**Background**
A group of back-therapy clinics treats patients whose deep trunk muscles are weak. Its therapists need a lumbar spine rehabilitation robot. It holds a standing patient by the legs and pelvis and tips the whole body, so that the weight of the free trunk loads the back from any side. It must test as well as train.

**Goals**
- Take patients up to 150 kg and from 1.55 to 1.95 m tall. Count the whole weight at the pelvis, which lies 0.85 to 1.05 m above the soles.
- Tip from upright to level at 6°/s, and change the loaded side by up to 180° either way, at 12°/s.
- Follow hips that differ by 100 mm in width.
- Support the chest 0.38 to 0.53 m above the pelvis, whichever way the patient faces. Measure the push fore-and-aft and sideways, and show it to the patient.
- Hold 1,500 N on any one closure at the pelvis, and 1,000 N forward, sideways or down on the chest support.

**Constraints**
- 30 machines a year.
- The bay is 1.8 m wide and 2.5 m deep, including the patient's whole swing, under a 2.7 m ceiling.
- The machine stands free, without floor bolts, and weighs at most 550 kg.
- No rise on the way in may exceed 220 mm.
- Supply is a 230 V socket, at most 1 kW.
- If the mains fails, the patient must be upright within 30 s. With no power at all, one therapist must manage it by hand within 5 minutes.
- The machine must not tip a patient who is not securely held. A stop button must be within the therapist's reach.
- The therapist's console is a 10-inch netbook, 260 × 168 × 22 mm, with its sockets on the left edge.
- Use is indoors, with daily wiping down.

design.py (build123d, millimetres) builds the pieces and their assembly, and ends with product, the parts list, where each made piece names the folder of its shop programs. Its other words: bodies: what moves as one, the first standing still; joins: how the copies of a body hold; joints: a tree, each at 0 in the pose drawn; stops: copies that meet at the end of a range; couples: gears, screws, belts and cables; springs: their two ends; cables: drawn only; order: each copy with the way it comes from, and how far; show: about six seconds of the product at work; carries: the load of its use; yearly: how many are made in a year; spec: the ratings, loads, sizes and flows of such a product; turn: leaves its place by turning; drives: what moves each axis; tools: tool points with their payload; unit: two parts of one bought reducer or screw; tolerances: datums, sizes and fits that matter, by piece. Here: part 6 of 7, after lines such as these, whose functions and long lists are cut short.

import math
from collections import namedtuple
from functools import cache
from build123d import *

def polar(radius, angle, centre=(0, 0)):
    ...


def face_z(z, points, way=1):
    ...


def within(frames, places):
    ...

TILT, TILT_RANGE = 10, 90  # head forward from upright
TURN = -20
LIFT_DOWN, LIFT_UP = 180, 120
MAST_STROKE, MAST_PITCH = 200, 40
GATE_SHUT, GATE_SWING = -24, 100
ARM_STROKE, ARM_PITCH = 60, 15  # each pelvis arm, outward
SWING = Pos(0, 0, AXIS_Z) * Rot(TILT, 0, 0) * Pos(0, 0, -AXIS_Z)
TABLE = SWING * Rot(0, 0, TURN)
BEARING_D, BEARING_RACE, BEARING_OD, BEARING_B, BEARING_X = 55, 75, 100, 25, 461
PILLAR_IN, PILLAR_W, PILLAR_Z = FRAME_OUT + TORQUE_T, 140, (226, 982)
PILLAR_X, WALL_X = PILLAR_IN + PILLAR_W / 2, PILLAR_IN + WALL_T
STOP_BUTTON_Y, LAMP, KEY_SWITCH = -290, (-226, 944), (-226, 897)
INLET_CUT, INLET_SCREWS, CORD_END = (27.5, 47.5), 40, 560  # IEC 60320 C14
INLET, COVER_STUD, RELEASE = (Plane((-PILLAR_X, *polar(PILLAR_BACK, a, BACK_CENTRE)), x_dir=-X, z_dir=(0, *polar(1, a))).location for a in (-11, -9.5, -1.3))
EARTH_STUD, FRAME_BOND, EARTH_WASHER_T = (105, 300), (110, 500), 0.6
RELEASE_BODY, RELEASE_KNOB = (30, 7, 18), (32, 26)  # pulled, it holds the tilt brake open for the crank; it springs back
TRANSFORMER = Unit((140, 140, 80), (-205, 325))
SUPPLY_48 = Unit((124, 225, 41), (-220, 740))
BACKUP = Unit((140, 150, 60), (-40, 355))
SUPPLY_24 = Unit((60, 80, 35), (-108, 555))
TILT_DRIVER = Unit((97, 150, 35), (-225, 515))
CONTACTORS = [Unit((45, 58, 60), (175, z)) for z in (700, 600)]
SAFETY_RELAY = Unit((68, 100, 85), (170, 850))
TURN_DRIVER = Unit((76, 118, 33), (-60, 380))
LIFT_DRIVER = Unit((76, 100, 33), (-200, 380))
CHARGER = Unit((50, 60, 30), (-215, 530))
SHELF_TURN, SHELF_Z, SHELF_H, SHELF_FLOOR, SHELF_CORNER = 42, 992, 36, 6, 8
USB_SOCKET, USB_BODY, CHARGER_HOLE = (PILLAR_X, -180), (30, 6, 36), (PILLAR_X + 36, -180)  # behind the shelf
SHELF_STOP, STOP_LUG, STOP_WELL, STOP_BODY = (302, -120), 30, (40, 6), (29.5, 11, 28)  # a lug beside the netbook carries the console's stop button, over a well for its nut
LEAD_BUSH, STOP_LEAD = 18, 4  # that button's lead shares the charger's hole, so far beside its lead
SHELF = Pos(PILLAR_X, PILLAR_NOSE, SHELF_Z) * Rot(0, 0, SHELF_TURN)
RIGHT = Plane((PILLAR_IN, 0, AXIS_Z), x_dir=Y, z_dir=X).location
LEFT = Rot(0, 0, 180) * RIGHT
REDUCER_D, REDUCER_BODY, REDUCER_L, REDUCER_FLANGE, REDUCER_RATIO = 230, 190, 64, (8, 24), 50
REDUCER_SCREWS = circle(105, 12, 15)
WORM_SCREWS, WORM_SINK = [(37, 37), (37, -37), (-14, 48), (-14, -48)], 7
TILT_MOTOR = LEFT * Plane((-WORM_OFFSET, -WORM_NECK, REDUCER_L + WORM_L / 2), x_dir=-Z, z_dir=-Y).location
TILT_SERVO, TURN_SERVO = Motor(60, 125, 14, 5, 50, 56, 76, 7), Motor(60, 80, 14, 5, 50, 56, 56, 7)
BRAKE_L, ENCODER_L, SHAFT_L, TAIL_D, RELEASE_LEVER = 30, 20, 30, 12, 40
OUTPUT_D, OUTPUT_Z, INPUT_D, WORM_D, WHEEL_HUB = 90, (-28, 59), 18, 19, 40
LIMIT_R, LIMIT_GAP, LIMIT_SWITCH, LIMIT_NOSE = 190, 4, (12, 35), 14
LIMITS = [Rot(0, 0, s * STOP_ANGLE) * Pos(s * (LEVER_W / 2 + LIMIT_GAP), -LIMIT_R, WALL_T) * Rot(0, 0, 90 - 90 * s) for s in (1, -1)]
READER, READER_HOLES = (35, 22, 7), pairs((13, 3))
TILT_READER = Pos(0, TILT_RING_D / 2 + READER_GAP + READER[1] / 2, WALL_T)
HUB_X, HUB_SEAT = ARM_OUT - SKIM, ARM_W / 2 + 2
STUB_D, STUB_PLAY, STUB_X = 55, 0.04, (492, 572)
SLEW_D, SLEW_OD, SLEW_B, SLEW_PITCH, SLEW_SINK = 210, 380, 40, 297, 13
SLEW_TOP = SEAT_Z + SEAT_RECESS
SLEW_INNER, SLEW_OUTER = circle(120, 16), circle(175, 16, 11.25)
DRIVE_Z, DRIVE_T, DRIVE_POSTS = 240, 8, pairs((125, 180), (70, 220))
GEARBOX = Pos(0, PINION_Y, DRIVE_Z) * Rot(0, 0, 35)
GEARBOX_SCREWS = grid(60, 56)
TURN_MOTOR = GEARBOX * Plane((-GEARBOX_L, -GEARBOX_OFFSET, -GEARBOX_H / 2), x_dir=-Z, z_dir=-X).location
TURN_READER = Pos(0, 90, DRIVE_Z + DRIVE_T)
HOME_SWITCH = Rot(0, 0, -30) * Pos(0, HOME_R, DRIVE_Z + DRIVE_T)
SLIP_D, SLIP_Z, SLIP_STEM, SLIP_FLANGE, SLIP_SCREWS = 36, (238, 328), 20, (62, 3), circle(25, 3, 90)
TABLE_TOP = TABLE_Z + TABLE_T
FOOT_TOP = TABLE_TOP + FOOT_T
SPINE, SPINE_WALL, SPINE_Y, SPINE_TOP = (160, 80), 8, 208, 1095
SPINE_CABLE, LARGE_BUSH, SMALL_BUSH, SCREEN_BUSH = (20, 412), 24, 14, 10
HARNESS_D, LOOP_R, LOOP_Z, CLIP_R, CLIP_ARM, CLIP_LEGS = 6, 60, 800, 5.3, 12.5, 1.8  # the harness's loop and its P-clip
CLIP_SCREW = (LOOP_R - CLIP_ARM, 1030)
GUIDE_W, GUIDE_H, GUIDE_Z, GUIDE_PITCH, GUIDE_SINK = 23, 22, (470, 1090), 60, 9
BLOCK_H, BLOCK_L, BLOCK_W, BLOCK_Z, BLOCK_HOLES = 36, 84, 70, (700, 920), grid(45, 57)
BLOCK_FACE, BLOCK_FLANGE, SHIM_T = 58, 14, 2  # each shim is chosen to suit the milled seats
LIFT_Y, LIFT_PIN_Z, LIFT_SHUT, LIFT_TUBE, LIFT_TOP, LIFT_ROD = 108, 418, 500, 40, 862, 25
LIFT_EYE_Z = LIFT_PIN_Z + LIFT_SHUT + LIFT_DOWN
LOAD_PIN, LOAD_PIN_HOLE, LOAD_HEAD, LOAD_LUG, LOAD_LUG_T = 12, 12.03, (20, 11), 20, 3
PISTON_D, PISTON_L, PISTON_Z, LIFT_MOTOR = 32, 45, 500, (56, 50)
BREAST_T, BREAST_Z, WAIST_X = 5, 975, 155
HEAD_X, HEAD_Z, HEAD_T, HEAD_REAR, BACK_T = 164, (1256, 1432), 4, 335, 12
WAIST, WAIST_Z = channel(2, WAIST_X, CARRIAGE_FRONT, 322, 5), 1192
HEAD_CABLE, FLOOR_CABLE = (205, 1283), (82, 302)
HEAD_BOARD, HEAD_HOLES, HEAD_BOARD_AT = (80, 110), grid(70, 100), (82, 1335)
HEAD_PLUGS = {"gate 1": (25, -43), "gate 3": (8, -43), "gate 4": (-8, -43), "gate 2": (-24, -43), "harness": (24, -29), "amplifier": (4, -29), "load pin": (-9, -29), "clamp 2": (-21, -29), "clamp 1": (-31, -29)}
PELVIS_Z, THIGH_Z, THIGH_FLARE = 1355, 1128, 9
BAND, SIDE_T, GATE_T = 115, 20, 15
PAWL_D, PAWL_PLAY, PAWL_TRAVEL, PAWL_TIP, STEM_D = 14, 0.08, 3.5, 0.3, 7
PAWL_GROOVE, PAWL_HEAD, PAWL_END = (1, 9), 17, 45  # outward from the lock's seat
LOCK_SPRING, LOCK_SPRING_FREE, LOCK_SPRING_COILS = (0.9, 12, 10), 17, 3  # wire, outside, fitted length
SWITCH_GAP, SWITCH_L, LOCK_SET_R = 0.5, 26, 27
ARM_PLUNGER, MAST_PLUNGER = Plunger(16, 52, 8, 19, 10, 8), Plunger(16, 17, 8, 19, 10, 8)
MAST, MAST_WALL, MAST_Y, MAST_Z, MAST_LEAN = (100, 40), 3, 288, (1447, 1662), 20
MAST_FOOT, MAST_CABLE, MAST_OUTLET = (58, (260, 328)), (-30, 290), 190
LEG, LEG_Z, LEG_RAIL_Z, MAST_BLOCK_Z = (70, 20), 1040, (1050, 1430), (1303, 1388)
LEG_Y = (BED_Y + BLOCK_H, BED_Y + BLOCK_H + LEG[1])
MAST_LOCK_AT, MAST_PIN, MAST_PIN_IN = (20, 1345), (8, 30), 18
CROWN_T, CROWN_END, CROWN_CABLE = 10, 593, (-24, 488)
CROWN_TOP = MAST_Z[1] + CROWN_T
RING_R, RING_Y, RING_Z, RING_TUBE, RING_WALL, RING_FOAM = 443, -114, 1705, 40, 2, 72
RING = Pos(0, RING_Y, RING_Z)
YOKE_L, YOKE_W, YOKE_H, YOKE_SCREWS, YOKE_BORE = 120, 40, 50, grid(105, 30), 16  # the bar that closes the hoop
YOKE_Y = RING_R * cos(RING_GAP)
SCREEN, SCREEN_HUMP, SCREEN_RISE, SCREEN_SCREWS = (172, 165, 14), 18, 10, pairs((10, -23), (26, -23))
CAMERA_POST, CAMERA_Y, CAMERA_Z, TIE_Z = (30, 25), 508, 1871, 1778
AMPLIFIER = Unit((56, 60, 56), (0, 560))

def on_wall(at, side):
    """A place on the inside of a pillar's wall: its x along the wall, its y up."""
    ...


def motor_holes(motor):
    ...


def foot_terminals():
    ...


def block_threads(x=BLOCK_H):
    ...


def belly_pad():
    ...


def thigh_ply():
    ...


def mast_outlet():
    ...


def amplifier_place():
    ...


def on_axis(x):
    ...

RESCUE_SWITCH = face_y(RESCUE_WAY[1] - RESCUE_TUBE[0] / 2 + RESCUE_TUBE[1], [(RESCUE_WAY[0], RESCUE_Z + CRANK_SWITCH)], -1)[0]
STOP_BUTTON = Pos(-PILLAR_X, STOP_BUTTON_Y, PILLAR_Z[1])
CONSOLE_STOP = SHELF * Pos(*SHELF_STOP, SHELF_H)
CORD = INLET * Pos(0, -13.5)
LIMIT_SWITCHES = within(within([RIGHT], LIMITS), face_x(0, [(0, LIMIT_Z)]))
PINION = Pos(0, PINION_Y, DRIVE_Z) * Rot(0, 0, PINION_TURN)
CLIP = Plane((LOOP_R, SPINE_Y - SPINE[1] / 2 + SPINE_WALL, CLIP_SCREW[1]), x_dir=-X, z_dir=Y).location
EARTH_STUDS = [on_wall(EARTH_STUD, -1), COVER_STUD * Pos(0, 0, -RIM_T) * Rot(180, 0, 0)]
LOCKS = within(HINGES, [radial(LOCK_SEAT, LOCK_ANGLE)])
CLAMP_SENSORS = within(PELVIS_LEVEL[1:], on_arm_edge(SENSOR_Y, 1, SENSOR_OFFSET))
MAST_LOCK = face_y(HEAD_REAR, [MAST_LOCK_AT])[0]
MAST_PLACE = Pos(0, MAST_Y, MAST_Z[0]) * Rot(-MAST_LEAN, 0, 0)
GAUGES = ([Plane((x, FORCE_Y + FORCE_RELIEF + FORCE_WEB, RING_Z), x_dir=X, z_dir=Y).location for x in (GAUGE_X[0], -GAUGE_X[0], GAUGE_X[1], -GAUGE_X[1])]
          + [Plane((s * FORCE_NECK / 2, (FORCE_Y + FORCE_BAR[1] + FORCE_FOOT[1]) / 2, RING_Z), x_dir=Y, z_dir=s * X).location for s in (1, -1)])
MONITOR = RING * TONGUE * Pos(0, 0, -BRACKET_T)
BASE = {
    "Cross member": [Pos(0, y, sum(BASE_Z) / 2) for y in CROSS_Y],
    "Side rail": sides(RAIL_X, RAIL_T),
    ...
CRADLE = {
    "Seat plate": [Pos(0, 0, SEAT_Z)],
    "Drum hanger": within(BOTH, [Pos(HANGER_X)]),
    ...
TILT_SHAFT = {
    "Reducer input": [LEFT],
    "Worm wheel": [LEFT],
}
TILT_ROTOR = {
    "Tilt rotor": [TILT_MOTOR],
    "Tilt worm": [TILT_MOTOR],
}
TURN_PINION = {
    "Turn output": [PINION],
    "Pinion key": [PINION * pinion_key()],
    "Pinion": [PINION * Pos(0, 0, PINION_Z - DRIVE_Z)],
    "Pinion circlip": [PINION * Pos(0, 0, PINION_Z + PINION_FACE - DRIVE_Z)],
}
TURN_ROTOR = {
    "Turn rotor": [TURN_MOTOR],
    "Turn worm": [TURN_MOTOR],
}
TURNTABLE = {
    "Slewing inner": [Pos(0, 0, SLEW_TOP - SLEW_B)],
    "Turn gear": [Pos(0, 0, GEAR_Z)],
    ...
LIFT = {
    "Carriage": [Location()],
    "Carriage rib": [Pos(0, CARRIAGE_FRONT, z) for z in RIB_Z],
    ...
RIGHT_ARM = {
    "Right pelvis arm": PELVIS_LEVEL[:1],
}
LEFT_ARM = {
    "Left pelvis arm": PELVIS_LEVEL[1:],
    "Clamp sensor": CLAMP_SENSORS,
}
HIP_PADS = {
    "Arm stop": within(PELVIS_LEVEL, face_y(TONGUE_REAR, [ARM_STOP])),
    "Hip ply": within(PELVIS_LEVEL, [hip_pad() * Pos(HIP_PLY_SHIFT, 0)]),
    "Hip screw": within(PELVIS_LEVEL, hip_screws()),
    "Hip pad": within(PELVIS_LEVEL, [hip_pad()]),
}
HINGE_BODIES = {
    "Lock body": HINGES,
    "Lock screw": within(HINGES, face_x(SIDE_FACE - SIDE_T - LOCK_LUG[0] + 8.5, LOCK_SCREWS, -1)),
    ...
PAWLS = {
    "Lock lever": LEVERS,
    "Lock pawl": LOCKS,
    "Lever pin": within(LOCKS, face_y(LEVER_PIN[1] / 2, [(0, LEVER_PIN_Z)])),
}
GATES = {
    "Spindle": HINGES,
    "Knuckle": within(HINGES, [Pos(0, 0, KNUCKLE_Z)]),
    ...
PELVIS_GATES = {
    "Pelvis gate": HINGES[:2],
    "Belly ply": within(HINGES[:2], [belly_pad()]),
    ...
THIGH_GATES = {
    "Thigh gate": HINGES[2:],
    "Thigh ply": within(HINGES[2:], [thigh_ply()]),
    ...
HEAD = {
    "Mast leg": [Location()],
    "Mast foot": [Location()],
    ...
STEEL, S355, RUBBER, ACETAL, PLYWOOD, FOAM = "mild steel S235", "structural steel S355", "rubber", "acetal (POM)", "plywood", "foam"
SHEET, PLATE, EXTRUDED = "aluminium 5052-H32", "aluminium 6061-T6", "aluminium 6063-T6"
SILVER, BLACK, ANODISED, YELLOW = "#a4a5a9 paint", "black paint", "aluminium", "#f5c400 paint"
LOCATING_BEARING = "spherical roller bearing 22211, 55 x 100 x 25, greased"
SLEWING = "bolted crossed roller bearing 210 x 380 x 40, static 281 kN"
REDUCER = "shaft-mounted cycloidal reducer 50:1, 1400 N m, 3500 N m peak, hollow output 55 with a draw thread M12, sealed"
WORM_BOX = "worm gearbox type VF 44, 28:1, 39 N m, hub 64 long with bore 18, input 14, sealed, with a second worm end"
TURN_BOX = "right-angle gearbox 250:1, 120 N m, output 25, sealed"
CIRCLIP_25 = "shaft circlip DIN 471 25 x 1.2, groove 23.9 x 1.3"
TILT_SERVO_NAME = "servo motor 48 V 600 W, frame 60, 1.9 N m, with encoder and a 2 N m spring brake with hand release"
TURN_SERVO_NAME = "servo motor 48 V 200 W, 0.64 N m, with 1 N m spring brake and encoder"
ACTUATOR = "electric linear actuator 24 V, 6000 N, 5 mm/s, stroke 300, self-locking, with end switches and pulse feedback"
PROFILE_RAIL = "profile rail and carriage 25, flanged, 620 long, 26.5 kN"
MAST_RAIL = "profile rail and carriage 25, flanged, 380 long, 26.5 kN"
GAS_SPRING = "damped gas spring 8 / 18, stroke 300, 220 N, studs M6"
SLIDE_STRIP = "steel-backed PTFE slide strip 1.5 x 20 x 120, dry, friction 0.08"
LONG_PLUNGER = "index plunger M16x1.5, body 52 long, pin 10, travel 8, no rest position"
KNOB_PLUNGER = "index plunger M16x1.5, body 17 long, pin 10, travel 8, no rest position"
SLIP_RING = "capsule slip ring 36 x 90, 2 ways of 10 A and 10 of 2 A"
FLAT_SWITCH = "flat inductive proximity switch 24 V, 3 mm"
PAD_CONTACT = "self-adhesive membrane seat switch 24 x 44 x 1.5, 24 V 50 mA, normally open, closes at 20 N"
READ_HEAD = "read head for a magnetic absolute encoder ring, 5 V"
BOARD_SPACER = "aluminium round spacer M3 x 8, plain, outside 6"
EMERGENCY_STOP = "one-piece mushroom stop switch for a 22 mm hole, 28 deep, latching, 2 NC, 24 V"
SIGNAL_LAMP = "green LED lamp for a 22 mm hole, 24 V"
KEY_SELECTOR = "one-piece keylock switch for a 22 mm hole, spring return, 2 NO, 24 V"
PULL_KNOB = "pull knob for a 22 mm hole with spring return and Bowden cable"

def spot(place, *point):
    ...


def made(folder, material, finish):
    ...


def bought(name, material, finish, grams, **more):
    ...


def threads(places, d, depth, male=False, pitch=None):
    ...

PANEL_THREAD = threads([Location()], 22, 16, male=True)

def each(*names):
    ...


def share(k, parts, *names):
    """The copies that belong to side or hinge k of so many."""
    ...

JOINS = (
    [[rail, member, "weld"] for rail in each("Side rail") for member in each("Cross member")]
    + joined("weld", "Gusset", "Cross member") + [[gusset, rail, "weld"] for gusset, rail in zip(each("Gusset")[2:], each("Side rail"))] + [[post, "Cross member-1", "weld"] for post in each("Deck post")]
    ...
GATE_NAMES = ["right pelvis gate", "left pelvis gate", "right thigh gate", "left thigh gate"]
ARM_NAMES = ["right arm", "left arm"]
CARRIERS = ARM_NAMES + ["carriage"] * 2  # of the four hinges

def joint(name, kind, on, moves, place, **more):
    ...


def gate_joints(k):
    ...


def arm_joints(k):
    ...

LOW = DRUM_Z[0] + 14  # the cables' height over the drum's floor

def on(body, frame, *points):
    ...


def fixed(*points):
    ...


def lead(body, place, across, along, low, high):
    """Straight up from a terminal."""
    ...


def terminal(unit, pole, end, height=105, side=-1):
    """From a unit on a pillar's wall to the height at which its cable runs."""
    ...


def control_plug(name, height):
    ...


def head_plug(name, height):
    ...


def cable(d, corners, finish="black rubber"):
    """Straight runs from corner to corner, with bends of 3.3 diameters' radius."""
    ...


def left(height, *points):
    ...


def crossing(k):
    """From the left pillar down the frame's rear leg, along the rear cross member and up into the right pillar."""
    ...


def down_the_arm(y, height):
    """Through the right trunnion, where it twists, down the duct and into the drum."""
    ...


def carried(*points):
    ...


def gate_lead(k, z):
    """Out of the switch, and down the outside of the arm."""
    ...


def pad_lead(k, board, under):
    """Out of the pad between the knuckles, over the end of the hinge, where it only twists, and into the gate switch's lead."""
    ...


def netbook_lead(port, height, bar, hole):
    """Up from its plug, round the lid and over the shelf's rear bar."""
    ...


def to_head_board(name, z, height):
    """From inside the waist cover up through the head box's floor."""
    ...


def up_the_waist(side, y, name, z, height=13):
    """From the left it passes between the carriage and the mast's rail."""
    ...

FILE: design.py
def from_the_arm(side, y, name, z, height=13):
    """In a slack bow that lets the arm slide, and under the waist cover's edge."""
    x, low = side * (WAIST_X + 11), WAIST_Z - 14
    return carried((x, y, WAIST_Z + 20), (x, y, low), (side * (WAIST_X - 15), y, low)) + up_the_waist(side, y, name, z, height)


def risen(*points):
    return on("head", TABLE, *points)


LOOP_Y = CLIP.position.Y + CLIP_R
RISER_Y = 2 * SPINE_Y - LOOP_Y
UNDER_ARM, UNDER_THIGH = PELVIS_Z - BAND / 2 - 5, THIGH_Z - BAND / 2 - 5
WAIST_LEADS = {"gate 1": 0, "clamp 2": 42, "gate 2": 84, "gate 4": 126, "load pin": 168, "amplifier": 220, "clamp 1": 272, "gate 3": 316}  # round the floor's grommet
TURN_SOCKET, AMPLIFIER_Y, AMPLIFIER_X = TURN_SERVO.length - 19, AMPLIFIER.at[1] - AMPLIFIER.size[0] / 2, AMPLIFIER.size[1] / 2
RELAY = on_wall(SAFETY_RELAY.at, -1)
CABLES = [
    # mains, in the left pillar only
    cable(7, on("base", CORD, (0, 0, 58), (0, 0, 130)) + fixed((-PILLAR_X, 380, 18.5), (-PILLAR_X, CORD_END - 62, 18.5)), "white rubber"),
    cable(5, on("base", CORD, (0, 0, -24), (0, 0, -70)) + left(105, (60, 265)) + terminal(TRANSFORMER, 0, -1)[::-1], "white rubber"),
    cable(3, on("base", CORD, (8, 0, -24), (8, 0, -60)) + on("base", on_wall(EARTH_STUD, -1), (0, 0, 40), (0, 0, 10)), "green rubber"),
    cable(3, on("base", EARTH_STUDS[0], (0, 0, 10), (0, 0, 60)) + on("base", EARTH_STUDS[1], (0, 0, 50), (0, 0, 13)), "green rubber"),
    cable(3, on("base", EARTH_STUDS[0], (0, 2.5, 8), (0, 40, 14)) + on("base", on_wall(FRAME_BOND, -1), (0, -40, 14), (0, -4.3, 2)), "green rubber"),
    cable(5, terminal(TRANSFORMER, 5, 1) + terminal(SUPPLY_48, 4, -1)[::-1], "white rubber"),
    # 48 V through the backup unit and both contactors
    cable(6, terminal(SUPPLY_48, -3, -1) + terminal(BACKUP, 5, 1)[::-1], "red rubber"),
    cable(6, terminal(BACKUP, -5, 1) + left(105, (130, 440), (222, 540), (222, 680)) + terminal(CONTACTORS[0], -1, 1)[::-1], "red rubber"),
    cable(6, terminal(CONTACTORS[0], -1, -1) + terminal(CONTACTORS[1], -1, 1)[::-1], "red rubber"),
    cable(6, terminal(CONTACTORS[1], 1, -1, 120) + left(120, (110, 440), (-150, 440)) + terminal(TILT_DRIVER, -3, -1, 120)[::-1], "red rubber"),
    cable(6, terminal(CONTACTORS[1], -1, -1, 90) + left(90, (200, 470)) + crossing(3) + fixed((WALL_X + 66, 60, 331)) + terminal(TURN_DRIVER, 2, -1, 66, 1)[::-1], "red rubber"),
    cable(5, terminal(TURN_DRIVER, -3, -1, 60, 1) + terminal(LIFT_DRIVER, 2, -1, 60, 1)[::-1], "red rubber"),
    # tilt motor, encoder and brake
    cable(8, terminal(TILT_DRIVER, -3, 1, 90) + on("base", TILT_MOTOR, (0, 110, TILT_SERVO.length - 19), (0, TILT_SERVO.body / 2 + 12, TILT_SERVO.length - 19)), "orange rubber"),
    cable(5, terminal(TILT_DRIVER, -1, -1, 90) + on("base", TILT_MOTOR, (0, 90, TILT_SERVO.length + BRAKE_L + 10), (0, 34, TILT_SERVO.length + BRAKE_L + 10)), "grey rubber"),
    cable(4, terminal(TILT_DRIVER, -1, 1, 72) + on("base", TILT_MOTOR, (0, 80, TILT_SERVO.length + 15), (0, TILT_SERVO.brake / 2, TILT_SERVO.length + 15))),
    cable(5, on("base", RELEASE, (0, 0, -RELEASE_BODY[2]), (0, 0, -42)) + on("base", TILT_MOTOR, *[(0, 5 - TILT_SERVO.brake / 2 - RELEASE_LEVER, z) for z in (0, TILT_SERVO.length + 4)])),  # Bowden cable
    # stop circuit
    cable(5, on("base", STOP_BUTTON, (0, 0, -STOP_BODY[2]), (0, 0, -70)) + left(112, (-200, 915), (120, 915)) + terminal(SAFETY_RELAY, 0, 1, 112)[::-1], "yellow rubber"),
    cable(4, lead("base", on_wall(LAMP, -1), 0, 0, 36, 60) + left(60, (110, 930)) + on("base", RELAY, (0, 75, 60), (0, 50, 60))),
    cable(4, lead("base", on_wall(KEY_SWITCH, -1), 0, 0, 39, 70) + left(70, (100, 930)) + on("base", RELAY, (0, 80, 70), (0, 50, 70))),
    cable(4, terminal(SAFETY_RELAY, 0, -1) + terminal(CONTACTORS[0], 1, 1)[::-1]),
    cable(4, terminal(CONTACTORS[0], 1, -1, 85) + terminal(CONTACTORS[1], 1, 1, 85)[::-1]),
    cable(5, terminal(SAFETY_RELAY, 1, 1, 120) + left(120, (100, 875), (-140, 875), (-150, 620)) + terminal(TILT_DRIVER, 2, 1, 120)[::-1], "yellow rubber"),
    cable(5, terminal(SAFETY_RELAY, 2, 1, 120) + left(120, (100, 862), (-130, 862), (-140, 610)) + terminal(TILT_DRIVER, 3, 1, 120)[::-1], "grey rubber"),
    cable(3, lead("base", RESCUE_SWITCH, 0, 0, SWITCH_L, 44) + left(54, (-10, 915), (110, 925)) + on("base", RELAY, (0, 70, 54), (0, 50, 54))),
    cable(3, terminal(SAFETY_RELAY, 2, -1, 100) + left(100, (142, 730), (142, 480)) + crossing(5) + fixed((WALL_X + 90, 190, 600), (WALL_X + 90, 120, 890)) + on("base", RIGHT * TILT_READER, (8, 45, 4), (8, 11, 4)), "grey rubber"),
    cable(4, on("base", RELAY, (0, -50, 74), (0, -80, 74)) + left(78, (135, 730), (135, 480)) + crossing(4) + fixed((WALL_X + 78, 0, 370)) + terminal(TURN_DRIVER, 0, -1, 78, 1)[::-1], "yellow rubber"),
    cable(4, terminal(TURN_DRIVER, -3, 1, 55, 1) + terminal(LIFT_DRIVER, 2, 1, 55, 1)[::-1], "yellow rubber"),
    cable(5, on("base", RELAY, (0, -50, 30), (0, -85, 30)) + left(30, (135, 730), (135, 480)) + crossing(0) + fixed((WALL_X + 30, 167, 470), (WALL_X + 60, -140, 590)) + control_plug("safety relay", 52)[::-1], "yellow rubber"),
    # 24 V and the bus
    cable(4, terminal(BACKUP, 3, 1, 74) + terminal(SUPPLY_24, 0, -1, 74)[::-1], "red rubber"),
    cable(4, terminal(SUPPLY_24, -2, 1, 48) + left(48, (-140, 660), (-140, 935)) + on("base", RELAY, (0, 85, 48), (0, 50, 48))),
    cable(5, terminal(SUPPLY_24, -2, -1, 54) + left(54, (-60, 452), (100, 452)) + crossing(2) + fixed((WALL_X + 54, -150, 490)) + terminal(CHARGER, 1, -1, 54, 1)[::-1]),
    cable(5, terminal(CHARGER, 1, 1, 54, 1) + control_plug("supply", 46)[::-1]),
    cable(4, terminal(BACKUP, -3, 1, 102) + crossing(6) + fixed((WALL_X + 102, -120, 560)) + control_plug("backup", 94)[::-1], "grey rubber"),
    cable(5, terminal(TILT_DRIVER, 1, -1, 60) + left(55, (-215, 420)) + left(42, (-120, 441), (100, 441)) + crossing(1) + fixed((WALL_X + 42, 90, 470), (WALL_X + 42, -120, 560)) + control_plug("tilt driver", 34)[::-1], "violet rubber"),
    # right pillar
    cable(5, terminal(TURN_DRIVER, -2, 1, 75, 1) + control_plug("turn driver", 67)[::-1], "violet rubber"),
    cable(6, terminal(LIFT_DRIVER, -1, 1, 100, 1) + control_plug("lift", 92)[::-1], "orange rubber"),
    *[cable(3, lead("base", switch, 0, 0, LIMIT_SWITCH[1], 48) + on("base", RIGHT * bracket, (48, 0, 66)) + on("base", RIGHT, (s * 170, -40, 72)) + control_plug(f"{end} limit", 56)[::-1])
      for switch, bracket, s, end in zip(LIMIT_SWITCHES, LIMITS, (1, -1), ("upper", "lower"))],
    cable(3, on("base", RIGHT * TILT_READER, (0, 11, 4), (0, 40, 4)) + control_plug("tilt reader", 25)[::-1]),
    cable(4, on("base", SHELF, (0, 0, 0), (0, 0, -90)) + control_plug("joystick", 58)[::-1]),
    cable(3, on("base", CONSOLE_STOP, (0, 0, -STOP_BODY[2]), (0, 0, -SHELF_H - 2.5)) + fixed(*[(CHARGER_HOLE[0] + STOP_LEAD, CHARGER_HOLE[1], z) for z in (SHELF_Z - 2.5, PILLAR_Z[1] - 92)])
          + control_plug("stop button", 96)[::-1], "yellow rubber"),
    cable(4, netbook_lead(0, 54, -42, USB_SOCKET)),
    cable(3, netbook_lead(1, 46, -50, CHARGER_HOLE) + fixed((*CHARGER_HOLE, PILLAR_Z[1] - 80)) + terminal(CHARGER, -2, 1, 100, 1)[::-1]),
    cable(4, fixed((*USB_SOCKET, PILLAR_Z[1] - USB_BODY[2]), (*USB_SOCKET, PILLAR_Z[1] - 80)) + control_plug("netbook", 68)[::-1]),
    # across the tilt axis
    cable(8, terminal(TURN_DRIVER, 2, 1, 100, 1) + down_the_arm(8.2, 100) + on("cradle", SWING, (60, -15, LOW + 20)) + on("cradle", SWING * TURN_MOTOR, (0, 90, TURN_SOCKET), (0, 40, TURN_SOCKET)), "orange rubber"),
    cable(5, control_plug("turn reader", 80) + down_the_arm(0, 88) + on("cradle", SWING, (130, 0, LOW), (90, -25, DRIVE_Z)) + on("cradle", SWING * TURN_READER, (60, -50, 3.5), (45, -4, 3.5), (READER[0] / 2, -4, 3.5))),
    cable(8, control_plug("column", 105) + down_the_arm(-8.2, 113) + on("cradle", SWING, (0, 0, LOW), (0, 0, SLIP_Z[0]))),
    cable(3, on("cradle", SWING * TURN_MOTOR, (10, 40, TURN_SOCKET - 9), (10, 60, TURN_SOCKET - 9), (10, 60, TURN_SERVO.length + 15), (10, 26, TURN_SERVO.length + 15))),
    cable(3, on("cradle", SWING * TURN_MOTOR, (-10, 40, TURN_SOCKET - 9), (-10, 60, TURN_SOCKET - 9), (-6, 60, TURN_SERVO.length + BRAKE_L + 10), (-6, 34, TURN_SERVO.length + BRAKE_L + 10)), "grey rubber"),
    cable(3, on("cradle", SWING * HOME_SWITCH, (0, -7, 3.5), (0, -25, 3.5)) + on("cradle", SWING * TURN_READER, (35, 7, 3.5), (READER[0] / 2, 7, 3.5))),
    # column: from the slip ring on; the harness hangs in a loop inside the spine, from a clip to a gland
    cable(8, lead("turntable", TABLE, 0, 0, TABLE_TOP + 3, FOOT_TOP + 68) + lead("turntable", TABLE * foot_terminals(), -4.5, -20, 22, 68)[::-1]),
    cable(6, lead("turntable", TABLE * foot_terminals(), -4.5, 20, 22, 110) + on("turntable", TABLE, (0, -10, FOOT_TOP + 110), (0, LIFT_MOTOR[1] - LIFT_MOTOR[0] / 2 + 1, FOOT_TOP + 110))),
    cable(HARNESS_D, on("turntable", TABLE, (SPINE_CABLE[0], -37, 401), (SPINE_CABLE[0], 122, 401), (SPINE_CABLE[0], 155, SPINE_CABLE[1]), (SPINE_CABLE[0], RISER_Y, SPINE_CABLE[1]), (LOOP_R, RISER_Y, 520),
                        (LOOP_R, RISER_Y, SPINE_TOP - 20), (LOOP_R, LOOP_Y, SPINE_TOP - 20), (LOOP_R, LOOP_Y, CLIP_SCREW[1] - 10))
          + carried(*[(x, LOOP_Y, z) for x, z in (polar(LOOP_R, -7.5 * k, (0, LOOP_Z)) for k in range(25))], (-LOOP_R, LOOP_Y, HEAD_CABLE[1]), (40, *HEAD_CABLE), (148, *HEAD_CABLE),
                    (148, 250, HEAD_Z[0] + 14), (HEAD_BOARD_AT[0] + HEAD_PLUGS["harness"][0], 293, HEAD_Z[0] + 10)) + head_plug("harness", 21.5)[::-1]),
    # gate and pad switches, load pin and clamp sensors
    *[cable(3, pad_lead(k, *((belly_pad(), UNDER_ARM) if k < 2 else (thigh_ply(), UNDER_THIGH)))) for k in range(4)],
    cable(3, carried((-36, LIFT_Y, LIFT_EYE_Z - LOAD_HEAD[0] / 2)) + carried((-36, LIFT_Y, 962), (-60, 140, 962), (-166, 150, 962), (-161, 201, 1055), (15 - WAIST_X, 230, 1090))
          + up_the_waist(-1, 230, "load pin", 1202, 16)),
    *[cable(3, gate_lead(k, UNDER_ARM) + on(ARM_NAMES[k], TABLE, (s * 210, -90, UNDER_ARM), (s * 210, 40, UNDER_ARM), (s * 210, 60, 1240))
            + from_the_arm(s, 200, f"gate {k + 1}", 1216)) for k, s in enumerate((1, -1))],
    cable(3, gate_lead(2, UNDER_THIGH) + carried((222, 20, UNDER_THIGH), (186, 170, UNDER_THIGH), (165, 205, 1055), (WAIST_X - 15, 236, 1090)) + up_the_waist(1, 236, "gate 3", 1208)),
    cable(3, gate_lead(3, UNDER_THIGH) + carried((-242, -66, 1040), (-232, -70, 1005), (-205, -68, 972), (-175, -60, 955), (-150, 40, 940), (-170, 170, 960), (-165, 205, 1055), (15 - WAIST_X, 236, 1090))
          + up_the_waist(-1, 236, "gate 4", 1208)),
    *[cable(3, on("left arm", TABLE * sensor, (0, 0, 72), (0, 0, drop)) + on("left arm", TABLE, (-198, 30, low)) + from_the_arm(-1, 190 - 10 * n, f"clamp {n + 1}", 1222 + 6 * n, 13 + 3 * n))
      for n, (sensor, drop, low) in enumerate(zip(CLAMP_SENSORS, (88, 100), (1208, 1196)))],
    # ring
    cable(5, risen((CROWN_CABLE[0], AMPLIFIER_Y, CROWN_TOP + 22), (*CROWN_CABLE, CROWN_TOP + 22), (*CROWN_CABLE, MAST_Z[1] - 22)) + on("head", TABLE * MAST_PLACE * mast_outlet()[0], (0, 0, 22), (0, 0, -MAST[1] / 2))
          + risen((*MAST_CABLE, MAST_Z[0] + 20), (*MAST_CABLE, LEG_Z)) + carried((*MAST_CABLE, 900), (*polar(6.5, WAIST_LEADS["amplifier"], FLOOR_CABLE), 900)) + to_head_board("amplifier", WAIST_Z, 19)),

    cable(3, risen((30, CAMERA_Y + 4, CAMERA_Z + 52), (58, CAMERA_Y + 4, CAMERA_Z + 46), (58, CAMERA_Y, CAMERA_Z - 10), (17.5, CAMERA_Y, TIE_Z + 35), (17.5, CAMERA_Y, TIE_Z - 8), (30, 538, CROWN_TOP + 82))
          + lead("head", TABLE * amplifier_place(), 4.5, -20, AMPLIFIER.size[2] - 2, 76)[::-1]),
    *[cable(1.5, lead("head", TABLE * gauge, 0, 0, 0.3, 10) + risen((gauge.position.X, gauge.position.Y + 10, CROWN_TOP + 5), (s * x, 395, CROWN_TOP + 5), (s * x, y, CROWN_TOP + 8), (s * AMPLIFIER_X, y, CROWN_TOP + 8)))
      for gauge, (s, x, y) in zip(GAUGES, [(s, x, y) for x, y in ((47, 540), (50, 545)) for s in (1, -1)])],
    *[cable(1.5, lead("head", TABLE * gauge, 0, 0, 0.3, 31) + risen((s * 47, 540, RING_Z), (s * AMPLIFIER_X, 540, RING_Z))) for gauge, s in zip(GAUGES[4:], (1, -1))],
    cable(4, on("head", TABLE * MONITOR, (0, SCREEN_RISE - SCREEN[1] / 2, -SCREEN_HUMP - 7))
          + on("head", TABLE * RING, (0, -RING_R, 48), (0, -RING_R, 0), *[(*polar(RING_R - 9.5, a), 0) for a in range(275, 440, 8)], (YOKE_L / 2 + 8, YOKE_Y, 0), (0, YOKE_Y, 0))
          + risen((0, 484, RING_Z), (30, 484, RING_Z), (24, AMPLIFIER_Y, RING_Z))),
]

BEARING_SEAT = [BEARING_D / 2, 0, BEARING_X - HUB_X + 5]

product = {
    "name": "Lumbar spine trainer",
    "yearly": 30,
    "pieces": {
        "Cross member": made("cross_member", STEEL, BLACK),
        "Side rail": made("side_rail", STEEL, BLACK),
        "Gusset": made("gusset", STEEL, BLACK),
        "Deck post": made("deck_post", STEEL, BLACK),
        "Levelling foot": bought("levelling foot M16 x 60, base 60, 800 kg", "zinc steel", "zinc steel", 210, threads=threads([Pos(0, 0, 85)], 16, 61, male=True)),
        "Foot nut": {"bought": "ISO4035 M16"},
        "Crank clip": bought("plastic tool clip for 16 mm, one screw M4", "pa6", "black plastic", 3),
        "Crank clip screw": {"bought": "ISO7380 M4x8", "finish": "stainless steel"},
        "Rescue crank": bought("hand crank with a 10 mm hexagon socket, shank 16 x 220, throw 90", "zinc steel", "zinc steel", 470),
        "Inner cheek": made("inner_cheek", STEEL, SILVER),
        "Outer cheek": made("outer_cheek", STEEL, SILVER),
        "Frame rim": made("frame_rim", STEEL, SILVER),
        "Window rim": made("window_rim", STEEL, SILVER),
        "Frame sole": made("frame_sole", STEEL, SILVER),
        "Rail boss": made("rail_boss", STEEL, SILVER),
        "Torque boss": made("torque_boss", STEEL, SILVER),
        "Bearing housing": made("bearing_housing", S355, SILVER),
        "Trim screw": {"bought": "ISO7380 M6x8", "finish": "stainless steel"},
        "Floor pad": made("floor_pad", RUBBER, "black rubber"),
        "Rail screw": {"bought": "ISO4762 M12x40"},
        "Sill": made("sill", PLATE, ANODISED),
        "Sill screw": {"bought": "ISO10642 M12x35", "finish": "stainless steel"},
        "Step deck": made("step_deck", STEEL, SILVER),
        "Step skirt": made("step_skirt", STEEL, SILVER),
        "Step side": made("step_side", STEEL, SILVER),
        "Step well": made("step_well", STEEL, BLACK),
        "Step leg": made("step_leg", STEEL, SILVER),
        "Step glide": bought("adjustable glide M10 for square tube 30 x 3, base 38, 250 kg", "pa6 and steel", "black plastic", 45),
        "Deck screw": {"bought": "ISO10642 M5x16", "finish": "blackened steel"},
        "Step mat": made("step_mat", RUBBER, "black rubber"),
        "Right bearing outer": bought(LOCATING_BEARING, "bearing steel", "ground steel", 500),
        "Left bearing outer": bought(LOCATING_BEARING, "bearing steel", "ground steel", 500),
        "Bore circlip": bought("bore circlip of constant section SB 100 x 2.5, groove 101.9 x 2.65", "spring steel", "blackened steel", 20, flexible=True),
        "Torque plate": made("torque_plate", S355, SILVER),
        "Reaction pin": made("reaction_pin", S355, SILVER),
        "Torque screw": {"bought": "ISO4762 M12x40"},
        "Right wall": made("right_wall", SHEET, ANODISED),
        "Left wall": made("left_wall", SHEET, ANODISED),
        "Wall screw": {"bought": "ISO4762 M6x14"},
        "Cable sleeve": made("cable_sleeve", PLATE, "aluminium"),
        "Right shell": made("right_shell", SHEET, ANODISED),
        "Left shell": made("left_shell", SHEET, ANODISED),
        "Right rim": made("right_rim", SHEET, ANODISED),
        "Left rim": made("left_rim", SHEET, ANODISED),
        "Rescue tube": made("rescue_tube", EXTRUDED, ANODISED),
        "Crank switch": bought("inductive proximity switch M8 x 1, 24 V, 4 mm, normally closed", "stainless steel", "stainless steel", 9, threads=threads([Pos(0, 0, SWITCH_L)], 8, SWITCH_L, male=True, pitch=1)),
        "Crank switch nut": {"bought": "ISO4035 M8x1", "finish": "stainless steel"},
        "Brake release": bought(PULL_KNOB, "zinc alloy", "chrome", 70, threads=PANEL_THREAD),
        "Release knob": bought(PULL_KNOB, "pa6", "red plastic", 12),
        "Pillar floor": made("pillar_floor", SHEET, ANODISED),
        "Cover lug": made("cover_lug", SHEET, ANODISED),
        "Cover screw": {"bought": "ISO7380 M5x16", "finish": "stainless steel"},
        "Rescue plug": bought("rubber blanking grommet 20 x 3", "rubber", "#b4b5b9 plastic", 1.4),
        "Shelf backing": made("shelf_backing", SHEET, ANODISED),
        "Shelf pivot": made("shelf_pivot", PLATE, ANODISED),
        "Shelf": made("shelf", PLATE, ANODISED),
        "Shelf screw": {"bought": "ISO4762 M8x35"},
        "Jog switch": bought("miniature joystick switch, two axes, 24 V, M14 bush", "pa6", "black plastic", 35, threads=threads([Location()], 14, SHELF_H, male=True)),
        "Netbook": bought("netbook 10 inch with battery", "PC-ABS", "black plastic", 1250),
        "USB plug": bought("angled USB A plug on its lead", "PVC", "black plastic", 6),
        "Charger plug": bought("angled barrel plug 5.5 on its lead", "PVC", "black plastic", 4),
        "Charger bush": bought("rubber cable grommet 18 x 3", "rubber", "black rubber", 0.7),
        "USB socket": bought("USB panel socket for a 22 mm hole, with a lead to a B plug", "pa6", "black plastic", 30, threads=PANEL_THREAD),
        "Reducer": bought(REDUCER, "cast iron", "dark grey paint", 11000, threads=threads(face_z(REDUCER_L, WORM_SCREWS), 6, 15) + threads(face_z(REDUCER_FLANGE[1], REDUCER_SCREWS), 8, 16)),
        "Reaction arm": made("reaction_arm", PLATE, "aluminium"),
        "Reaction bush": bought("bonded torque bush 25 x 60 x 40, steel sleeves, radial load 12 kN", "steel", "black rubber", 330),
        "Reaction circlip": bought(CIRCLIP_25, "spring steel", "blackened steel", 1.9, flexible=True),
        "Reducer screw": {"bought": "ISO4762 M8x35"},
        "Worm gearbox": bought(WORM_BOX, "aluminium", "blue paint", 1250, threads=threads(within([LEFT.inverse() * TILT_MOTOR], face_z(0, motor_holes(TILT_SERVO))), 5, 10)),
        "Worm gearbox screw": {"bought": "ISO4762 M6x70"},
        "Tilt motor": bought(TILT_SERVO_NAME, "aluminium and steel", "black paint", 1250),
        "Tilt brake": bought(TILT_SERVO_NAME, "steel", "zinc steel", 800),
        "Tilt motor encoder": bought(TILT_SERVO_NAME, "pa6", "black plastic", 70),
        "Tilt motor screw": {"bought": "ISO4762 M5x16"},
        "Stop block": made("stop_block", STEEL, BLACK),
        "Stop screw": {"bought": "ISO4762 M10x60"},
        "Buffer": bought("polyurethane buffer 30 x 20, 90 Shore A, one stud M8 x 20", "polyurethane", "black rubber", 35, threads=threads([Location()], 8, 20, male=True)),
        "Limit bracket": made("limit_bracket", EXTRUDED, "aluminium"),
        "Limit screw": {"bought": "ISO10642 M4x10", "finish": "stainless steel"},
        "Limit switch": bought("inductive proximity switch M12 x 1, 24 V, 6 mm, normally closed", "nickel-plated brass", "chrome", 22, threads=threads([Pos(0, 0, LIMIT_SWITCH[1])], *LIMIT_SWITCH, male=True, pitch=1)),
        "Limit nut": {"bought": "ISO4035 M12x1", "finish": "stainless steel"},
        "Tilt sensor screw": {"bought": "ISO10642 M3x12", "finish": "stainless steel"},
        "Tilt reader": bought(READ_HEAD, "PBT", "black plastic", 12),
        "Transformer": bought("medical isolating transformer 230 V / 230 V 1000 VA with thermal fuse", "steel and plastics", "black paint", 8200),
        "Motor supply": bought("enclosed power supply 230 V to 48 V 600 W", "steel and plastics", "aluminium", 980),
        "Backup unit": bought("uninterruptible supply 48 V 20 A with sealed lead battery 1.2 Ah, charger, fuse, deep-discharge cut-off, mains-fail and battery-low contacts and a shutdown input", "steel and plastics", "grey plastic", 2600),
        "Control supply": bought("DC converter 48 V to 24 V 100 W", "steel and plastics", "aluminium", 240),
        "Tilt driver": bought("servo driver 48 V 20 A, 60 A peak, CAN, safe torque off, brake chopper, holding-brake output, ready contact and encoder output", "steel and plastics", "black paint", 520),
        "Contactor": bought("contactor 32 A DC, coil 24 V, mirror contact", "steel and plastics", "grey plastic", 240),
        "Safety relay": bought("configurable two-channel safety relay 24 V, 16 inputs, 8 outputs of 2 A, with safe speed and direction from two encoders", "steel and plastics", "yellow plastic", 450),
        "Turn driver": bought("servo driver 48 V 8 A, 24 A peak, CAN, safe torque off, holding-brake output", "steel and plastics", "black paint", 280),
        "Lift driver": bought("DC motor driver 48 V to 24 V 10 A, ramp, current limit, CAN, safe torque off", "steel and plastics", "black paint", 240),
        "Netbook supply": bought("DC converter 24 V to 19 V 40 W, with through terminals", "steel and plastics", "aluminium", 110),
        "Switchgear screw": {"bought": "ISO7380 M4x8", "finish": "stainless steel"},
        "Earth screw": {"bought": "ISO7380 M5x16", "finish": "stainless steel"},
        "Earth washer": bought("toothed lock washer DIN 6798 A 5.3", "spring steel", "zinc steel", 0.25),
        "Earth nut": {"bought": "ISO4032 M5"},
        "Bond screw": {"bought": "ISO4762 M5x14"},
        "Control spacer": bought(BOARD_SPACER, "aluminium", "aluminium", 0.4),
        "Control board": made("control_board", "FR4", "green plastic"),
        "Control screw": {"bought": "ISO4762 M3x14"},
        "Stop button": bought(EMERGENCY_STOP, "pa6", "yellow plastic", 30, threads=PANEL_THREAD),
        "Stop button head": bought(EMERGENCY_STOP, "pa6", "red plastic", 14),
        "Lamp": bought(SIGNAL_LAMP, "pa6", "black plastic", 14, threads=PANEL_THREAD),
        "Lamp lens": bought(SIGNAL_LAMP, "pc", "green plastic", 3.6),
        "Key switch": bought(KEY_SELECTOR, "pa6", "black plastic", 32, threads=PANEL_THREAD),
        "Key lock": bought(KEY_SELECTOR, "zinc alloy", "chrome", 24),
        "Panel nut": bought("panel nut M22 x 1.5", "pa6", "grey plastic", 2.5, threads=threads([Pos(0, 0, 6)], 22, 6)),
        "Mains inlet": bought("IEC appliance inlet with switch, fuse and filter, C14, 10 A, screwed", "pa6", "black plastic", 60),
        "Inlet screw": {"bought": "ISO10642 M3x8", "finish": "stainless steel"},
        "Cord connector": bought("mains cord connector IEC C13, 10 A", "PVC", "white plastic", 25),
        "Mains plug": bought("mains plug CEE 7/7, 16 A", "PVC", "white plastic", 45),
        "Seat plate": made("seat_plate", S355, SILVER),
        "Drum hanger": made("drum_hanger", S355, SILVER),
        "Arm wedge": made("arm_wedge", S355, SILVER),
        "Right cradle arm": made("right_cradle_arm", S355, SILVER),
        "Left cradle arm": made("left_cradle_arm", S355, SILVER),
        "Hanger dowel": bought("hardened dowel pin 10 m6 x 30, steel, ISO 8734", "hardened steel", "ground steel", 18),
        "Hanger screw": {"bought": "ISO4762 M10x35"},
        "Tie bar": made("tie_bar", S355, "zinc steel"),
        "Tie screw": {"bought": "ISO4762 M8x35"},
        "Hub dowel": bought("hardened dowel pin 12 m6 x 36, steel, ISO 8734", "hardened steel", "ground steel", 32),
        "Right trunnion": made("right_trunnion", "alloy steel 42CrMo4", "blackened steel"),
        "Left trunnion": made("left_trunnion", "alloy steel 42CrMo4", "blackened steel"),
        "Hub screw": {"bought": "ISO4762 M10x40"},
        "Right bearing inner": bought(LOCATING_BEARING, "bearing steel", "ground steel", 340),
        "Left bearing inner": bought(LOCATING_BEARING, "bearing steel", "ground steel", 340),
        "Shaft circlip": bought("shaft circlip DIN 471 55 x 2, groove 52 x 2.15", "spring steel", "blackened steel", 11, flexible=True),
        "Trunnion key": bought("parallel key DIN6885 A 16 x 10 x 70, steel C45", "steel C45", "steel", 84),
        "Reducer output": bought(REDUCER, "steel", "steel", 2700, threads=threads(face_z(OUTPUT_Z[1], [(0, 0)]), 12, OUTPUT_Z[1] + PILLAR_IN - STUB_X[1])),
        "Draw screw": {"bought": "ISO4762 M12x110"},
        "Hub plug": bought("flush blanking plug 20 x 12, ribbed", "silicone", "#a4a5a9 plastic", 2),
        "Stop lever": made("stop_lever", "alloy steel 42CrMo4", "blackened steel"),
        "Lever screw": {"bought": "ISO4026 M6x20"},
        "Tilt encoder ring": bought("magnetic absolute encoder ring 55 x 102, keyed", "stainless steel", "dark grey plastic", 380),
        "Lower duct": made("lower_duct", "PA12", "black plastic"),
        "Upper duct": made("upper_duct", "PA12", "black plastic"),
        "Duct screw": {"bought": "ISO7380 M4x20", "finish": "stainless steel"},
        "Drum shell": made("drum_shell", SHEET, ANODISED),
        "Rim screw": {"bought": "ISO7380 M5x10", "finish": "stainless steel"},
        "Drum floor": made("drum_floor", SHEET, ANODISED),
        "Drum floor screw": {"bought": "ISO7380 M5x10", "finish": "stainless steel"},
        "Slewing outer": bought(SLEWING, "bearing steel", "ground steel", 11895),
        "Slewing screw": {"bought": "ISO4762 M12x40"},
        "Drive post": made("drive_post", STEEL, "zinc steel"),
        "Drive plate": made("drive_plate", STEEL, "zinc steel"),
        "Drive screw": {"bought": "ISO4762 M10x100"},
        "Turn gearbox": bought(TURN_BOX, "aluminium", "blue paint", 1800, threads=threads(face_z(0, GEARBOX_SCREWS), 6, 15) + threads(within([GEARBOX.inverse() * TURN_MOTOR], face_z(0, motor_holes(TURN_SERVO))), 5, 10)),
        "Turn gearbox screw": {"bought": "ISO10642 M6x20", "finish": "stainless steel"},
        "Turn motor": bought(TURN_SERVO_NAME, "aluminium and steel", "black paint", 750),
        "Turn brake": bought(TURN_SERVO_NAME, "steel", "zinc steel", 380),
        "Turn motor encoder": bought(TURN_SERVO_NAME, "pa6", "black plastic", 70),
        "Turn motor screw": {"bought": "ISO4762 M5x16"},
        "Turn reader": bought(READ_HEAD, "PBT", "black plastic", 12),
        "Home switch": bought(FLAT_SWITCH, "PBT", "yellow plastic", 8),
        "Turn sensor screw": {"bought": "ISO10642 M3x12", "finish": "stainless steel"},
        "Slip ring": bought(SLIP_RING, "aluminium", "black paint", 150),
        "Slip ring screw": {"bought": "ISO7380 M4x10", "finish": "stainless steel"},
        "Reducer input": bought(REDUCER, "steel", "steel", 130),
        "Worm wheel": bought(WORM_BOX, "bronze", "brass", 850),
        "Tilt rotor": bought(TILT_SERVO_NAME, "steel", "steel", 620),
        "Tilt worm": bought(WORM_BOX, "steel", "ground steel", 320),
        "Turn output": bought(TURN_BOX, "steel", "steel", 1100),
        "Pinion key": bought("parallel key DIN6885 A 8 x 7 x 22, steel C45", "steel C45", "steel", 9),
        "Pinion": made("pinion", "alloy steel 42CrMo4", "blackened steel"),
        "Pinion circlip": bought(CIRCLIP_25, "spring steel", "blackened steel", 1.9, flexible=True),
        "Turn rotor": bought(TURN_SERVO_NAME, "steel", "steel", 380),
        "Turn worm": bought(TURN_BOX, "steel", "ground steel", 290),
        "Slewing inner": bought(SLEWING, "bearing steel", "ground steel", 9405, threads=threads(face_z(SLEW_B, SLEW_INNER), 12, SLEW_B)),
        "Turn gear": made("turn_gear", "steel C45", "blackened steel"),
        "Gear screw": {"bought": "ISO4762 M12x30"},
        "Turn encoder ring": bought("magnetic absolute encoder ring 164 x 196", "stainless steel", "dark grey plastic", 520),
        "Table hub": made("table_hub", PLATE, "aluminium"),
        "Turntable": made("turntable", PLATE, ANODISED),
        "Table screw": {"bought": "ISO4762 M12x55"},
        "Slip rotor": bought(SLIP_RING, "PBT", "black plastic", 75),
        "Table bush": bought("rubber cable grommet 24 x 16", "rubber", "black rubber", 3.4),
        "Table mat": made("table_mat", RUBBER, "black rubber"),
        "Column foot": made("column_foot", S355, SILVER),
        "Spine": made("spine", S355, SILVER),
        "Cover stay": made("cover_stay", S355, SILVER),
        "Spine bush": bought("rubber cable grommet 24 x 8", "rubber", "black rubber", 1.8),
        "Harness clip": bought("rubber-lined cable clamp for 6 mm, one screw M5", "zinc steel", "zinc steel", 5.8),
        "Clip screw": {"bought": "ISO7380 M5x8", "finish": "stainless steel"},
        "Foot screw": {"bought": "ISO4762 M12x40"},
        "Guide rail": bought(PROFILE_RAIL, "bearing steel", "ground steel", 1990),
        "Guide screw": {"bought": "ISO4762 M6x20"},
        "Bar post": made("bar_post", PLATE, "aluminium"),
        "Post screw": {"bought": "ISO10642 M10x35"},
        "Actuator": bought(ACTUATOR, "aluminium", "aluminium", 2100),
        "Actuator pin": bought("hardened dowel pin 10 m6 x 120, steel, ISO 8734", "hardened steel", "ground steel", 74),
        "Pin screw": {"bought": "ISO4026 M5x20"},
        "Foot terminals": bought("terminal block, 12 poles, 2.5 mm2, on a flange", "steel and plastics", "grey plastic", 60),
        "Terminal screw": {"bought": "ISO7380 M4x8", "finish": "stainless steel"},
        "Column front": made("column_front", SHEET, ANODISED),
        "Fixed cover": made("fixed_cover", SHEET, ANODISED),
        "Foot housing": made("foot_housing", SHEET, ANODISED),
        "Column screw": {"bought": "ISO7380 M4x8", "finish": "stainless steel"},
        "Foot bar": made("foot_bar", S355, BLACK),
        "Bar grip": bought("foam grip 38 x 30, closed end", "foam", "black rubber", 22),
        "Bar dowel": bought("hardened dowel pin 12 m6 x 55 with a pulling thread, steel, ISO 8735", "hardened steel", "ground steel", 46),
        "Foot lid": made("foot_lid", SHEET, ANODISED),
        "Lid screw": {"bought": "ISO10642 M3x10", "finish": "stainless steel"},
        "Carriage": made("carriage", STEEL, SILVER),
        "Carriage rib": made("carriage_rib", STEEL, SILVER),
        "Bed wing": made("bed_wing", STEEL, SILVER),
        "Gas lug": made("gas_lug", STEEL, SILVER),
        "Block shim": made("block_shim", "stainless steel 304", "stainless steel"),
        "Guide block": bought(PROFILE_RAIL, "bearing steel", "ground steel", 590, threads=threads(block_threads(), 8, BLOCK_FLANGE)),
        "Block screw": {"bought": "ISO7380 M8x16"},
        "Breast plate": made("breast_plate", STEEL, SILVER),
        "Apron": made("apron", SHEET, ANODISED),
        "Apron screw": {"bought": "ISO7380 M3x8", "finish": "stainless steel"},
        "Head floor": made("head_floor", STEEL, SILVER),
        "Head side": made("head_side", STEEL, SILVER),
        "Head top": made("head_top", STEEL, SILVER),
        "Waist cover": made("waist_cover", STEEL, SILVER),
        "Knee tube": made("knee_tube", STEEL, SILVER),
        "Knee peg": made("knee_peg", STEEL, SILVER),
        "Harness gland": bought("cable gland M16 x 1.5, for cables of 4.5 to 10", "pa6", "black plastic", 7, threads=threads([Location()], 16, 8, male=True, pitch=1.5)),
        "Floor bush": bought("rubber cable grommet 24 x 4", "rubber", "black rubber", 1.2),
        "Actuator rod": bought(ACTUATOR, "stainless steel", "chrome", 700),
        "Load pin": bought("load pin 12 x 60, 7.5 kN either way, with keeper lug and amplifier 24 V: 0 to 10 V and a window switch", "stainless steel 17-4PH", "stainless steel", 85),
        "Load pin screw": {"bought": "ISO7380 M5x10", "finish": "stainless steel"},
        "Cover spacer": bought("aluminium round spacer M4 x 8, plain, outside 8", "aluminium", "aluminium", 0.8),
        "Moving cover": made("moving_cover", SHEET, ANODISED),
        "Moving cover screw": {"bought": "ISO7380 M4x16", "finish": "stainless steel"},
        "Cover glide": made("cover_glide", ACETAL, "black plastic"),
        "Glide screw": {"bought": "ISO7380 M3x5", "finish": "stainless steel"},
        "Mast block": bought(MAST_RAIL, "bearing steel", "ground steel", 590),
        "Mast block screw": {"bought": "ISO4762 M6x20"},
        "Gas spring rod": bought(GAS_SPRING, "steel", "chrome", 125, threads=threads([Location()], 6, 16, male=True)),
        "Gas spring nut": {"bought": "ISO4032 M6"},
        "Bed strip": bought(SLIDE_STRIP, "steel, bronze and PTFE", "dark grey plastic", 26),
        "Arm guide": made("arm_guide", PLATE, ANODISED),
        "Rear strip": bought(SLIDE_STRIP, "steel, bronze and PTFE", "dark grey plastic", 26),
        "Edge strip": bought(SLIDE_STRIP, "steel, bronze and PTFE", "dark grey plastic", 26),
        "Arm guide screw": {"bought": "ISO4762 M8x40"},
        "Back ply": made("back_ply", PLYWOOD, PLYWOOD),
        "Seat ply": made("seat_ply", PLYWOOD, PLYWOOD),
        "Breast screw": {"bought": "WOOD 4x16", "finish": "stainless steel"},
        "Back pad": made("back_pad", FOAM, YELLOW),
        "Seat pad": made("seat_pad", FOAM, YELLOW),
        "Knee pad": made("knee_pad", FOAM, YELLOW),
        "Right pelvis arm": made("right_pelvis_arm", SHEET, ANODISED),
        "Left pelvis arm": made("left_pelvis_arm", SHEET, ANODISED),
        "Thigh arm": made("thigh_arm", SHEET, ANODISED),
        "Arm screw": {"bought": "ISO10642 M8x30", "finish": "stainless steel"},
        "Hip ply": made("hip_ply", PLYWOOD, PLYWOOD),
        "Hip screw": {"bought": "WOOD 4x30", "finish": "stainless steel"},
        "Hip pad": made("hip_pad", FOAM, YELLOW),
        "Arm stop": {"bought": "ISO4762 M6x8"},
        "Clamp sensor": bought("screw-in strain sensor M6 with plug", "stainless steel", "black plastic", 30, threads=threads([Location()], 6, 10, male=True)),
        "Lock body": made("lock_body", PLATE, ANODISED),
        "Lock screw": {"bought": "ISO4762 M8x25"},
        "Hinge bush": bought("flanged composite bush 35 x 39 x 16, flange 47", "steel, bronze and PTFE", "steel", 37),
        "Swing pin": {"bought": "ISO2338 6x24"},
        "Grease plug": {"bought": "ISO4026 M10x10", "finish": "stainless steel"},
        "Gate switch": bought("inductive proximity switch M8 x 1, 24 V, 1 mm, antivalent (NO + NC), for wiring in series", "stainless steel", "stainless steel", 9, threads=threads([Location()], 8, SWITCH_L, male=True, pitch=1)),
        "Switch nut": {"bought": "ISO4035 M8x1", "finish": "stainless steel"},
        "Lock plunger": made("lock_plunger", "stainless steel 303", "stainless steel"),
        "Plunger screw": {"bought": "ISO4026 M4x16"},
        "Lock spring": made("lock_spring", "spring steel", "steel"),
        "Head back": made("head_back", PLATE, ANODISED),
        "Head shim": made("head_shim", "stainless steel 304", "stainless steel"),
        "Head screw": {"bought": "ISO7380 M4x16", "finish": "stainless steel"},
        "Head spacer": bought(BOARD_SPACER, "aluminium", "aluminium", 0.4),
        "Head board": made("head_board", "FR4", "green plastic"),
        "Head board screw": {"bought": "ISO4762 M3x16"},
        "Mast plunger": bought(KNOB_PLUNGER, "zinc steel", "zinc steel", 30, threads=threads([Location()], MAST_PLUNGER.thread, MAST_PLUNGER.length, male=True, pitch=1.5)),
        "Arm plunger": bought(LONG_PLUNGER, "zinc steel", "zinc steel", 62, threads=threads([Location()], ARM_PLUNGER.thread, ARM_PLUNGER.length, male=True, pitch=1.5)),
        "Spindle": made("spindle", "alloy steel 42CrMo4", "blackened steel"),
        "Knuckle": made("knuckle", PLATE, ANODISED),
        "Lower knuckle": made("lower_knuckle", PLATE, ANODISED),
        "Cross pin": {"bought": "ISO2338 8x55"},
        "Hinge cap": made("hinge_cap", PLATE, ANODISED),
        "Cap screw": {"bought": "ISO10642 M6x16", "finish": "stainless steel"},
        "Gate screw": {"bought": "ISO4762 M5x30", "finish": "stainless steel"},
        "Lug screw": {"bought": "ISO4762 M6x20", "finish": "stainless steel"},
        "Pelvis gate": made("pelvis_gate", SHEET, ANODISED),
        "Belly ply": made("belly_ply", PLYWOOD, PLYWOOD),
        "Belly screw": {"bought": "WOOD 4x25", "finish": "stainless steel"},
        "Belly switch": bought(PAD_CONTACT, "PET", "black plastic", 2),
        "Belly pad": made("belly_pad", FOAM, YELLOW),
        "Thigh gate": made("thigh_gate", SHEET, ANODISED),
        "Thigh ply": made("thigh_ply", PLYWOOD, PLYWOOD),
        "Thigh screw": {"bought": "WOOD 4x25", "finish": "stainless steel"},
        "Thigh switch": bought(PAD_CONTACT, "PET", "black plastic", 2),
        "Thigh pad": made("thigh_pad", FOAM, YELLOW),
        "Lock lever": made("lock_lever", PLATE, "black paint"),
        "Lock pawl": made("lock_pawl", "alloy steel 42CrMo4", "blackened steel"),
        "Lever pin": bought("slotted spring pin ISO 8752 3 x 10, heavy duty, 6.32 kN", "spring steel", "blackened steel", 0.35),
        "Mast knob": bought(KNOB_PLUNGER, "steel pin with a pa6 knob", "black plastic", 33),
        "Arm knob": bought(LONG_PLUNGER, "steel pin with a pa6 knob", "black plastic", 54),
        "Mast leg": made("mast_leg", S355, SILVER),
        "Mast foot": made("mast_foot", S355, SILVER),
        "Mast": made("mast", S355, SILVER),
        "Crown plate": made("crown_plate", S355, SILVER),
        "Crown brace": made("crown_brace", S355, SILVER),
        "Crown bush": bought("rubber cable grommet 14 x 10", "rubber", "black rubber", 1),
        "Mast bush": bought("rubber cable grommet 14 x 3", "rubber", "black rubber", 0.5),
        "Foot bush": bought("rubber cable grommet 10 x 15", "rubber", "black rubber", 1),
        "Mast rail": bought(MAST_RAIL, "bearing steel", "ground steel", 1220),
        "Mast rail screw": {"bought": "ISO4762 M6x25"},
        "Gas spring tube": bought(GAS_SPRING, "steel", "black paint", 190, threads=threads([Pos(0, 0, 10)], 6, 10, male=True)),
        "Mast stop": bought("slotted spring pin ISO 8752 8 x 30, heavy duty, 42.76 kN", "spring steel", "blackened steel", 6.6),
        "Force block": made("force_block", "aluminium 7075-T6", "black paint"),
        "Force dowel": bought("hardened dowel pin 10 m6 x 30, steel, ISO 8734", "hardened steel", "ground steel", 18),
        "Strain gauge": bought("foil strain gauge 350 ohm, matched to aluminium", "polyimide", "orange plastic", 0.03),
        "Force screw": {"bought": "ISO4762 M10x55"},
        "Ring tube": made("ring_tube", S355, BLACK),
        "Ring yoke": made("ring_yoke", S355, BLACK),
        "Clamp bush": made("clamp_bush", S355, BLACK),
        "Ring sleeve": bought("slit foam tube 72 x 40 with vinyl skin, 1250 long", "foam", "#f5c400 plastic", 318),
        "Ring screw": {"bought": "ISO4762 M10x65"},
        "Neck pad": made("neck_pad", FOAM, YELLOW),
        "Screen clamp": made("screen_clamp", PLATE, ANODISED),
        "Screen bracket": made("screen_bracket", S355, SILVER),
        "Bracket bush": bought("rubber cable grommet 10 x 11", "rubber", "black rubber", 0.8),
        "Clamp screw": {"bought": "ISO7380 M6x55", "finish": "stainless steel"},
        "Screen": bought("panel computer with 8 inch display, CAN, 24 V 10 W", "PC-ABS", "black plastic", 620, threads=threads(face_z(0, SCREEN_SCREWS), 4, 8)),
        "Screen screw": {"bought": "ISO7380 M4x12", "finish": "stainless steel"},
        "Camera post": made("camera_post", EXTRUDED, ANODISED),
        "Camera post screw": {"bought": "ISO4762 M5x20"},
        "Cable tie": bought("cable tie 7 x 200", "pa6", "black plastic", 2),
        "Camera": bought("WLAN camera 5 V 2 W on a swivel foot, stud M6", "PC-ABS", "black plastic", 140, threads=threads([Location()], 6, 12, male=True)),
        "Amplifier": bought("two-channel bridge amplifier 24 V, CAN, with through terminals", "steel and plastics", "black paint", 190),
        "Amplifier screw": {"bought": "ISO7380 M4x10", "finish": "stainless steel"},
    },
    "bodies": {
        "base": each(*BASE), "cradle": each(*CRADLE), "turntable": each(*TURNTABLE), "carriage": each(*LIFT) + share(1, 2, *HINGE_BODIES), "head": each(*HEAD),
        "tilt shaft": each(*TILT_SHAFT), "tilt rotor": each(*TILT_ROTOR), "pinion": each(*TURN_PINION), "turn rotor": each(*TURN_ROTOR), "mast lock": each("Mast knob"),
        **{gate: share(k, 4, *GATES) + share(k % 2, 2, *(PELVIS_GATES if k < 2 else THIGH_GATES)) for k, gate in enumerate(GATE_NAMES)},
        **{f"{gate} lock": share(k, 4, *PAWLS) for k, gate in enumerate(GATE_NAMES)},
        **{arm: each(*own) + share(k, 2, *HIP_PADS) + share(k, 4, *HINGE_BODIES) for k, (arm, own) in enumerate(zip(ARM_NAMES, (RIGHT_ARM, LEFT_ARM)))},
        **{f"{arm} lock": share(k, 2, "Arm knob") for k, arm in enumerate(ARM_NAMES)},
    },
    "joins": JOINS,
    "joints": [
        joint("tilt", "hinge", "base", "cradle", on_axis(BEARING_X)[0], range=[-TILT, TILT_RANGE - TILT]),
        joint("turn", "hinge", "cradle", "turntable", SWING * Pos(0, 0, SLEW_TOP), range=[-180 - TURN, 180 - TURN]),
        joint("lift", "slide", "turntable", "carriage", TABLE * Pos(0, SPINE_Y, BLOCK_Z[0]), range=[-LIFT_DOWN, LIFT_UP]),
        joint("tilt shaft", "hinge", "base", "tilt shaft", LEFT * Pos(0, 0, REDUCER_L)),
        joint("tilt rotor", "hinge", "base", "tilt rotor", TILT_MOTOR),
        joint("pinion", "hinge", "cradle", "pinion", SWING * PINION),
        joint("turn rotor", "hinge", "cradle", "turn rotor", SWING * TURN_MOTOR),
        joint("mast lock", "slide", "carriage", "mast lock", TABLE * MAST_LOCK, range=[0, MAST_PLUNGER.travel], holds_by=["Mast knob-1", "Mast plunger-1"]),
        joint("ring height", "slide", "carriage", "head", TABLE * Pos(0, LEG_Y[0] - GUIDE_H / 2, MAST_LOCK_AT[1]), range=[0, MAST_STROKE], after={"mast lock": MAST_PLUNGER.travel}, holds_by=["Mast knob-1", "Mast leg-1"]),
        *[j for k in range(2) for j in arm_joints(k)],
        *[j for k in range(4) for j in gate_joints(k)],
    ],
    "stops": [
        *[{"joint": "lift", "at": at, "between": ["Actuator rod-1", "Actuator-1"]} for at in (-LIFT_DOWN, LIFT_UP)],
        {"joint": "ring height", "at": 0, "between": ["Mast foot-1", "Head top-1"]},
        {"joint": "ring height", "at": MAST_STROKE, "between": ["Mast stop-1", "Head floor-1"]},
        *[{"joint": gate, "at": at, "between": [f"Knuckle-{k + 1}", f"Swing pin-{2 * k + 1}"]} for k, gate in enumerate(GATE_NAMES) for at in (GATE_SHUT, GATE_SWING)],
        *[{"joint": f"{gate} lock", "at": at, "between": [f"Lock pawl-{k + 1}", f"{stop}-{k + 1}"]} for k, gate in enumerate(GATE_NAMES) for at, stop in ((0, "Spindle"), (PAWL_TRAVEL, "Lock plunger"))],
        *[{"joint": arm, "at": at, "between": [f"Arm stop-{k + 1}", f"Arm guide-{k + 1}"]} for k, arm in enumerate(ARM_NAMES) for at in (0, ARM_STROKE)],
    ],
    "springs": [{"copy": f"Lock spring-{k + 1}", "from": [CARRIERS[k], spot(TABLE * LOCKS[k], 0, 0, PAWL_HEAD + LOCK_SPRING[2])], "to": [f"{gate} lock", spot(TABLE * LOCKS[k], 0, 0, PAWL_HEAD)]}
                for k, gate in enumerate(GATE_NAMES)],
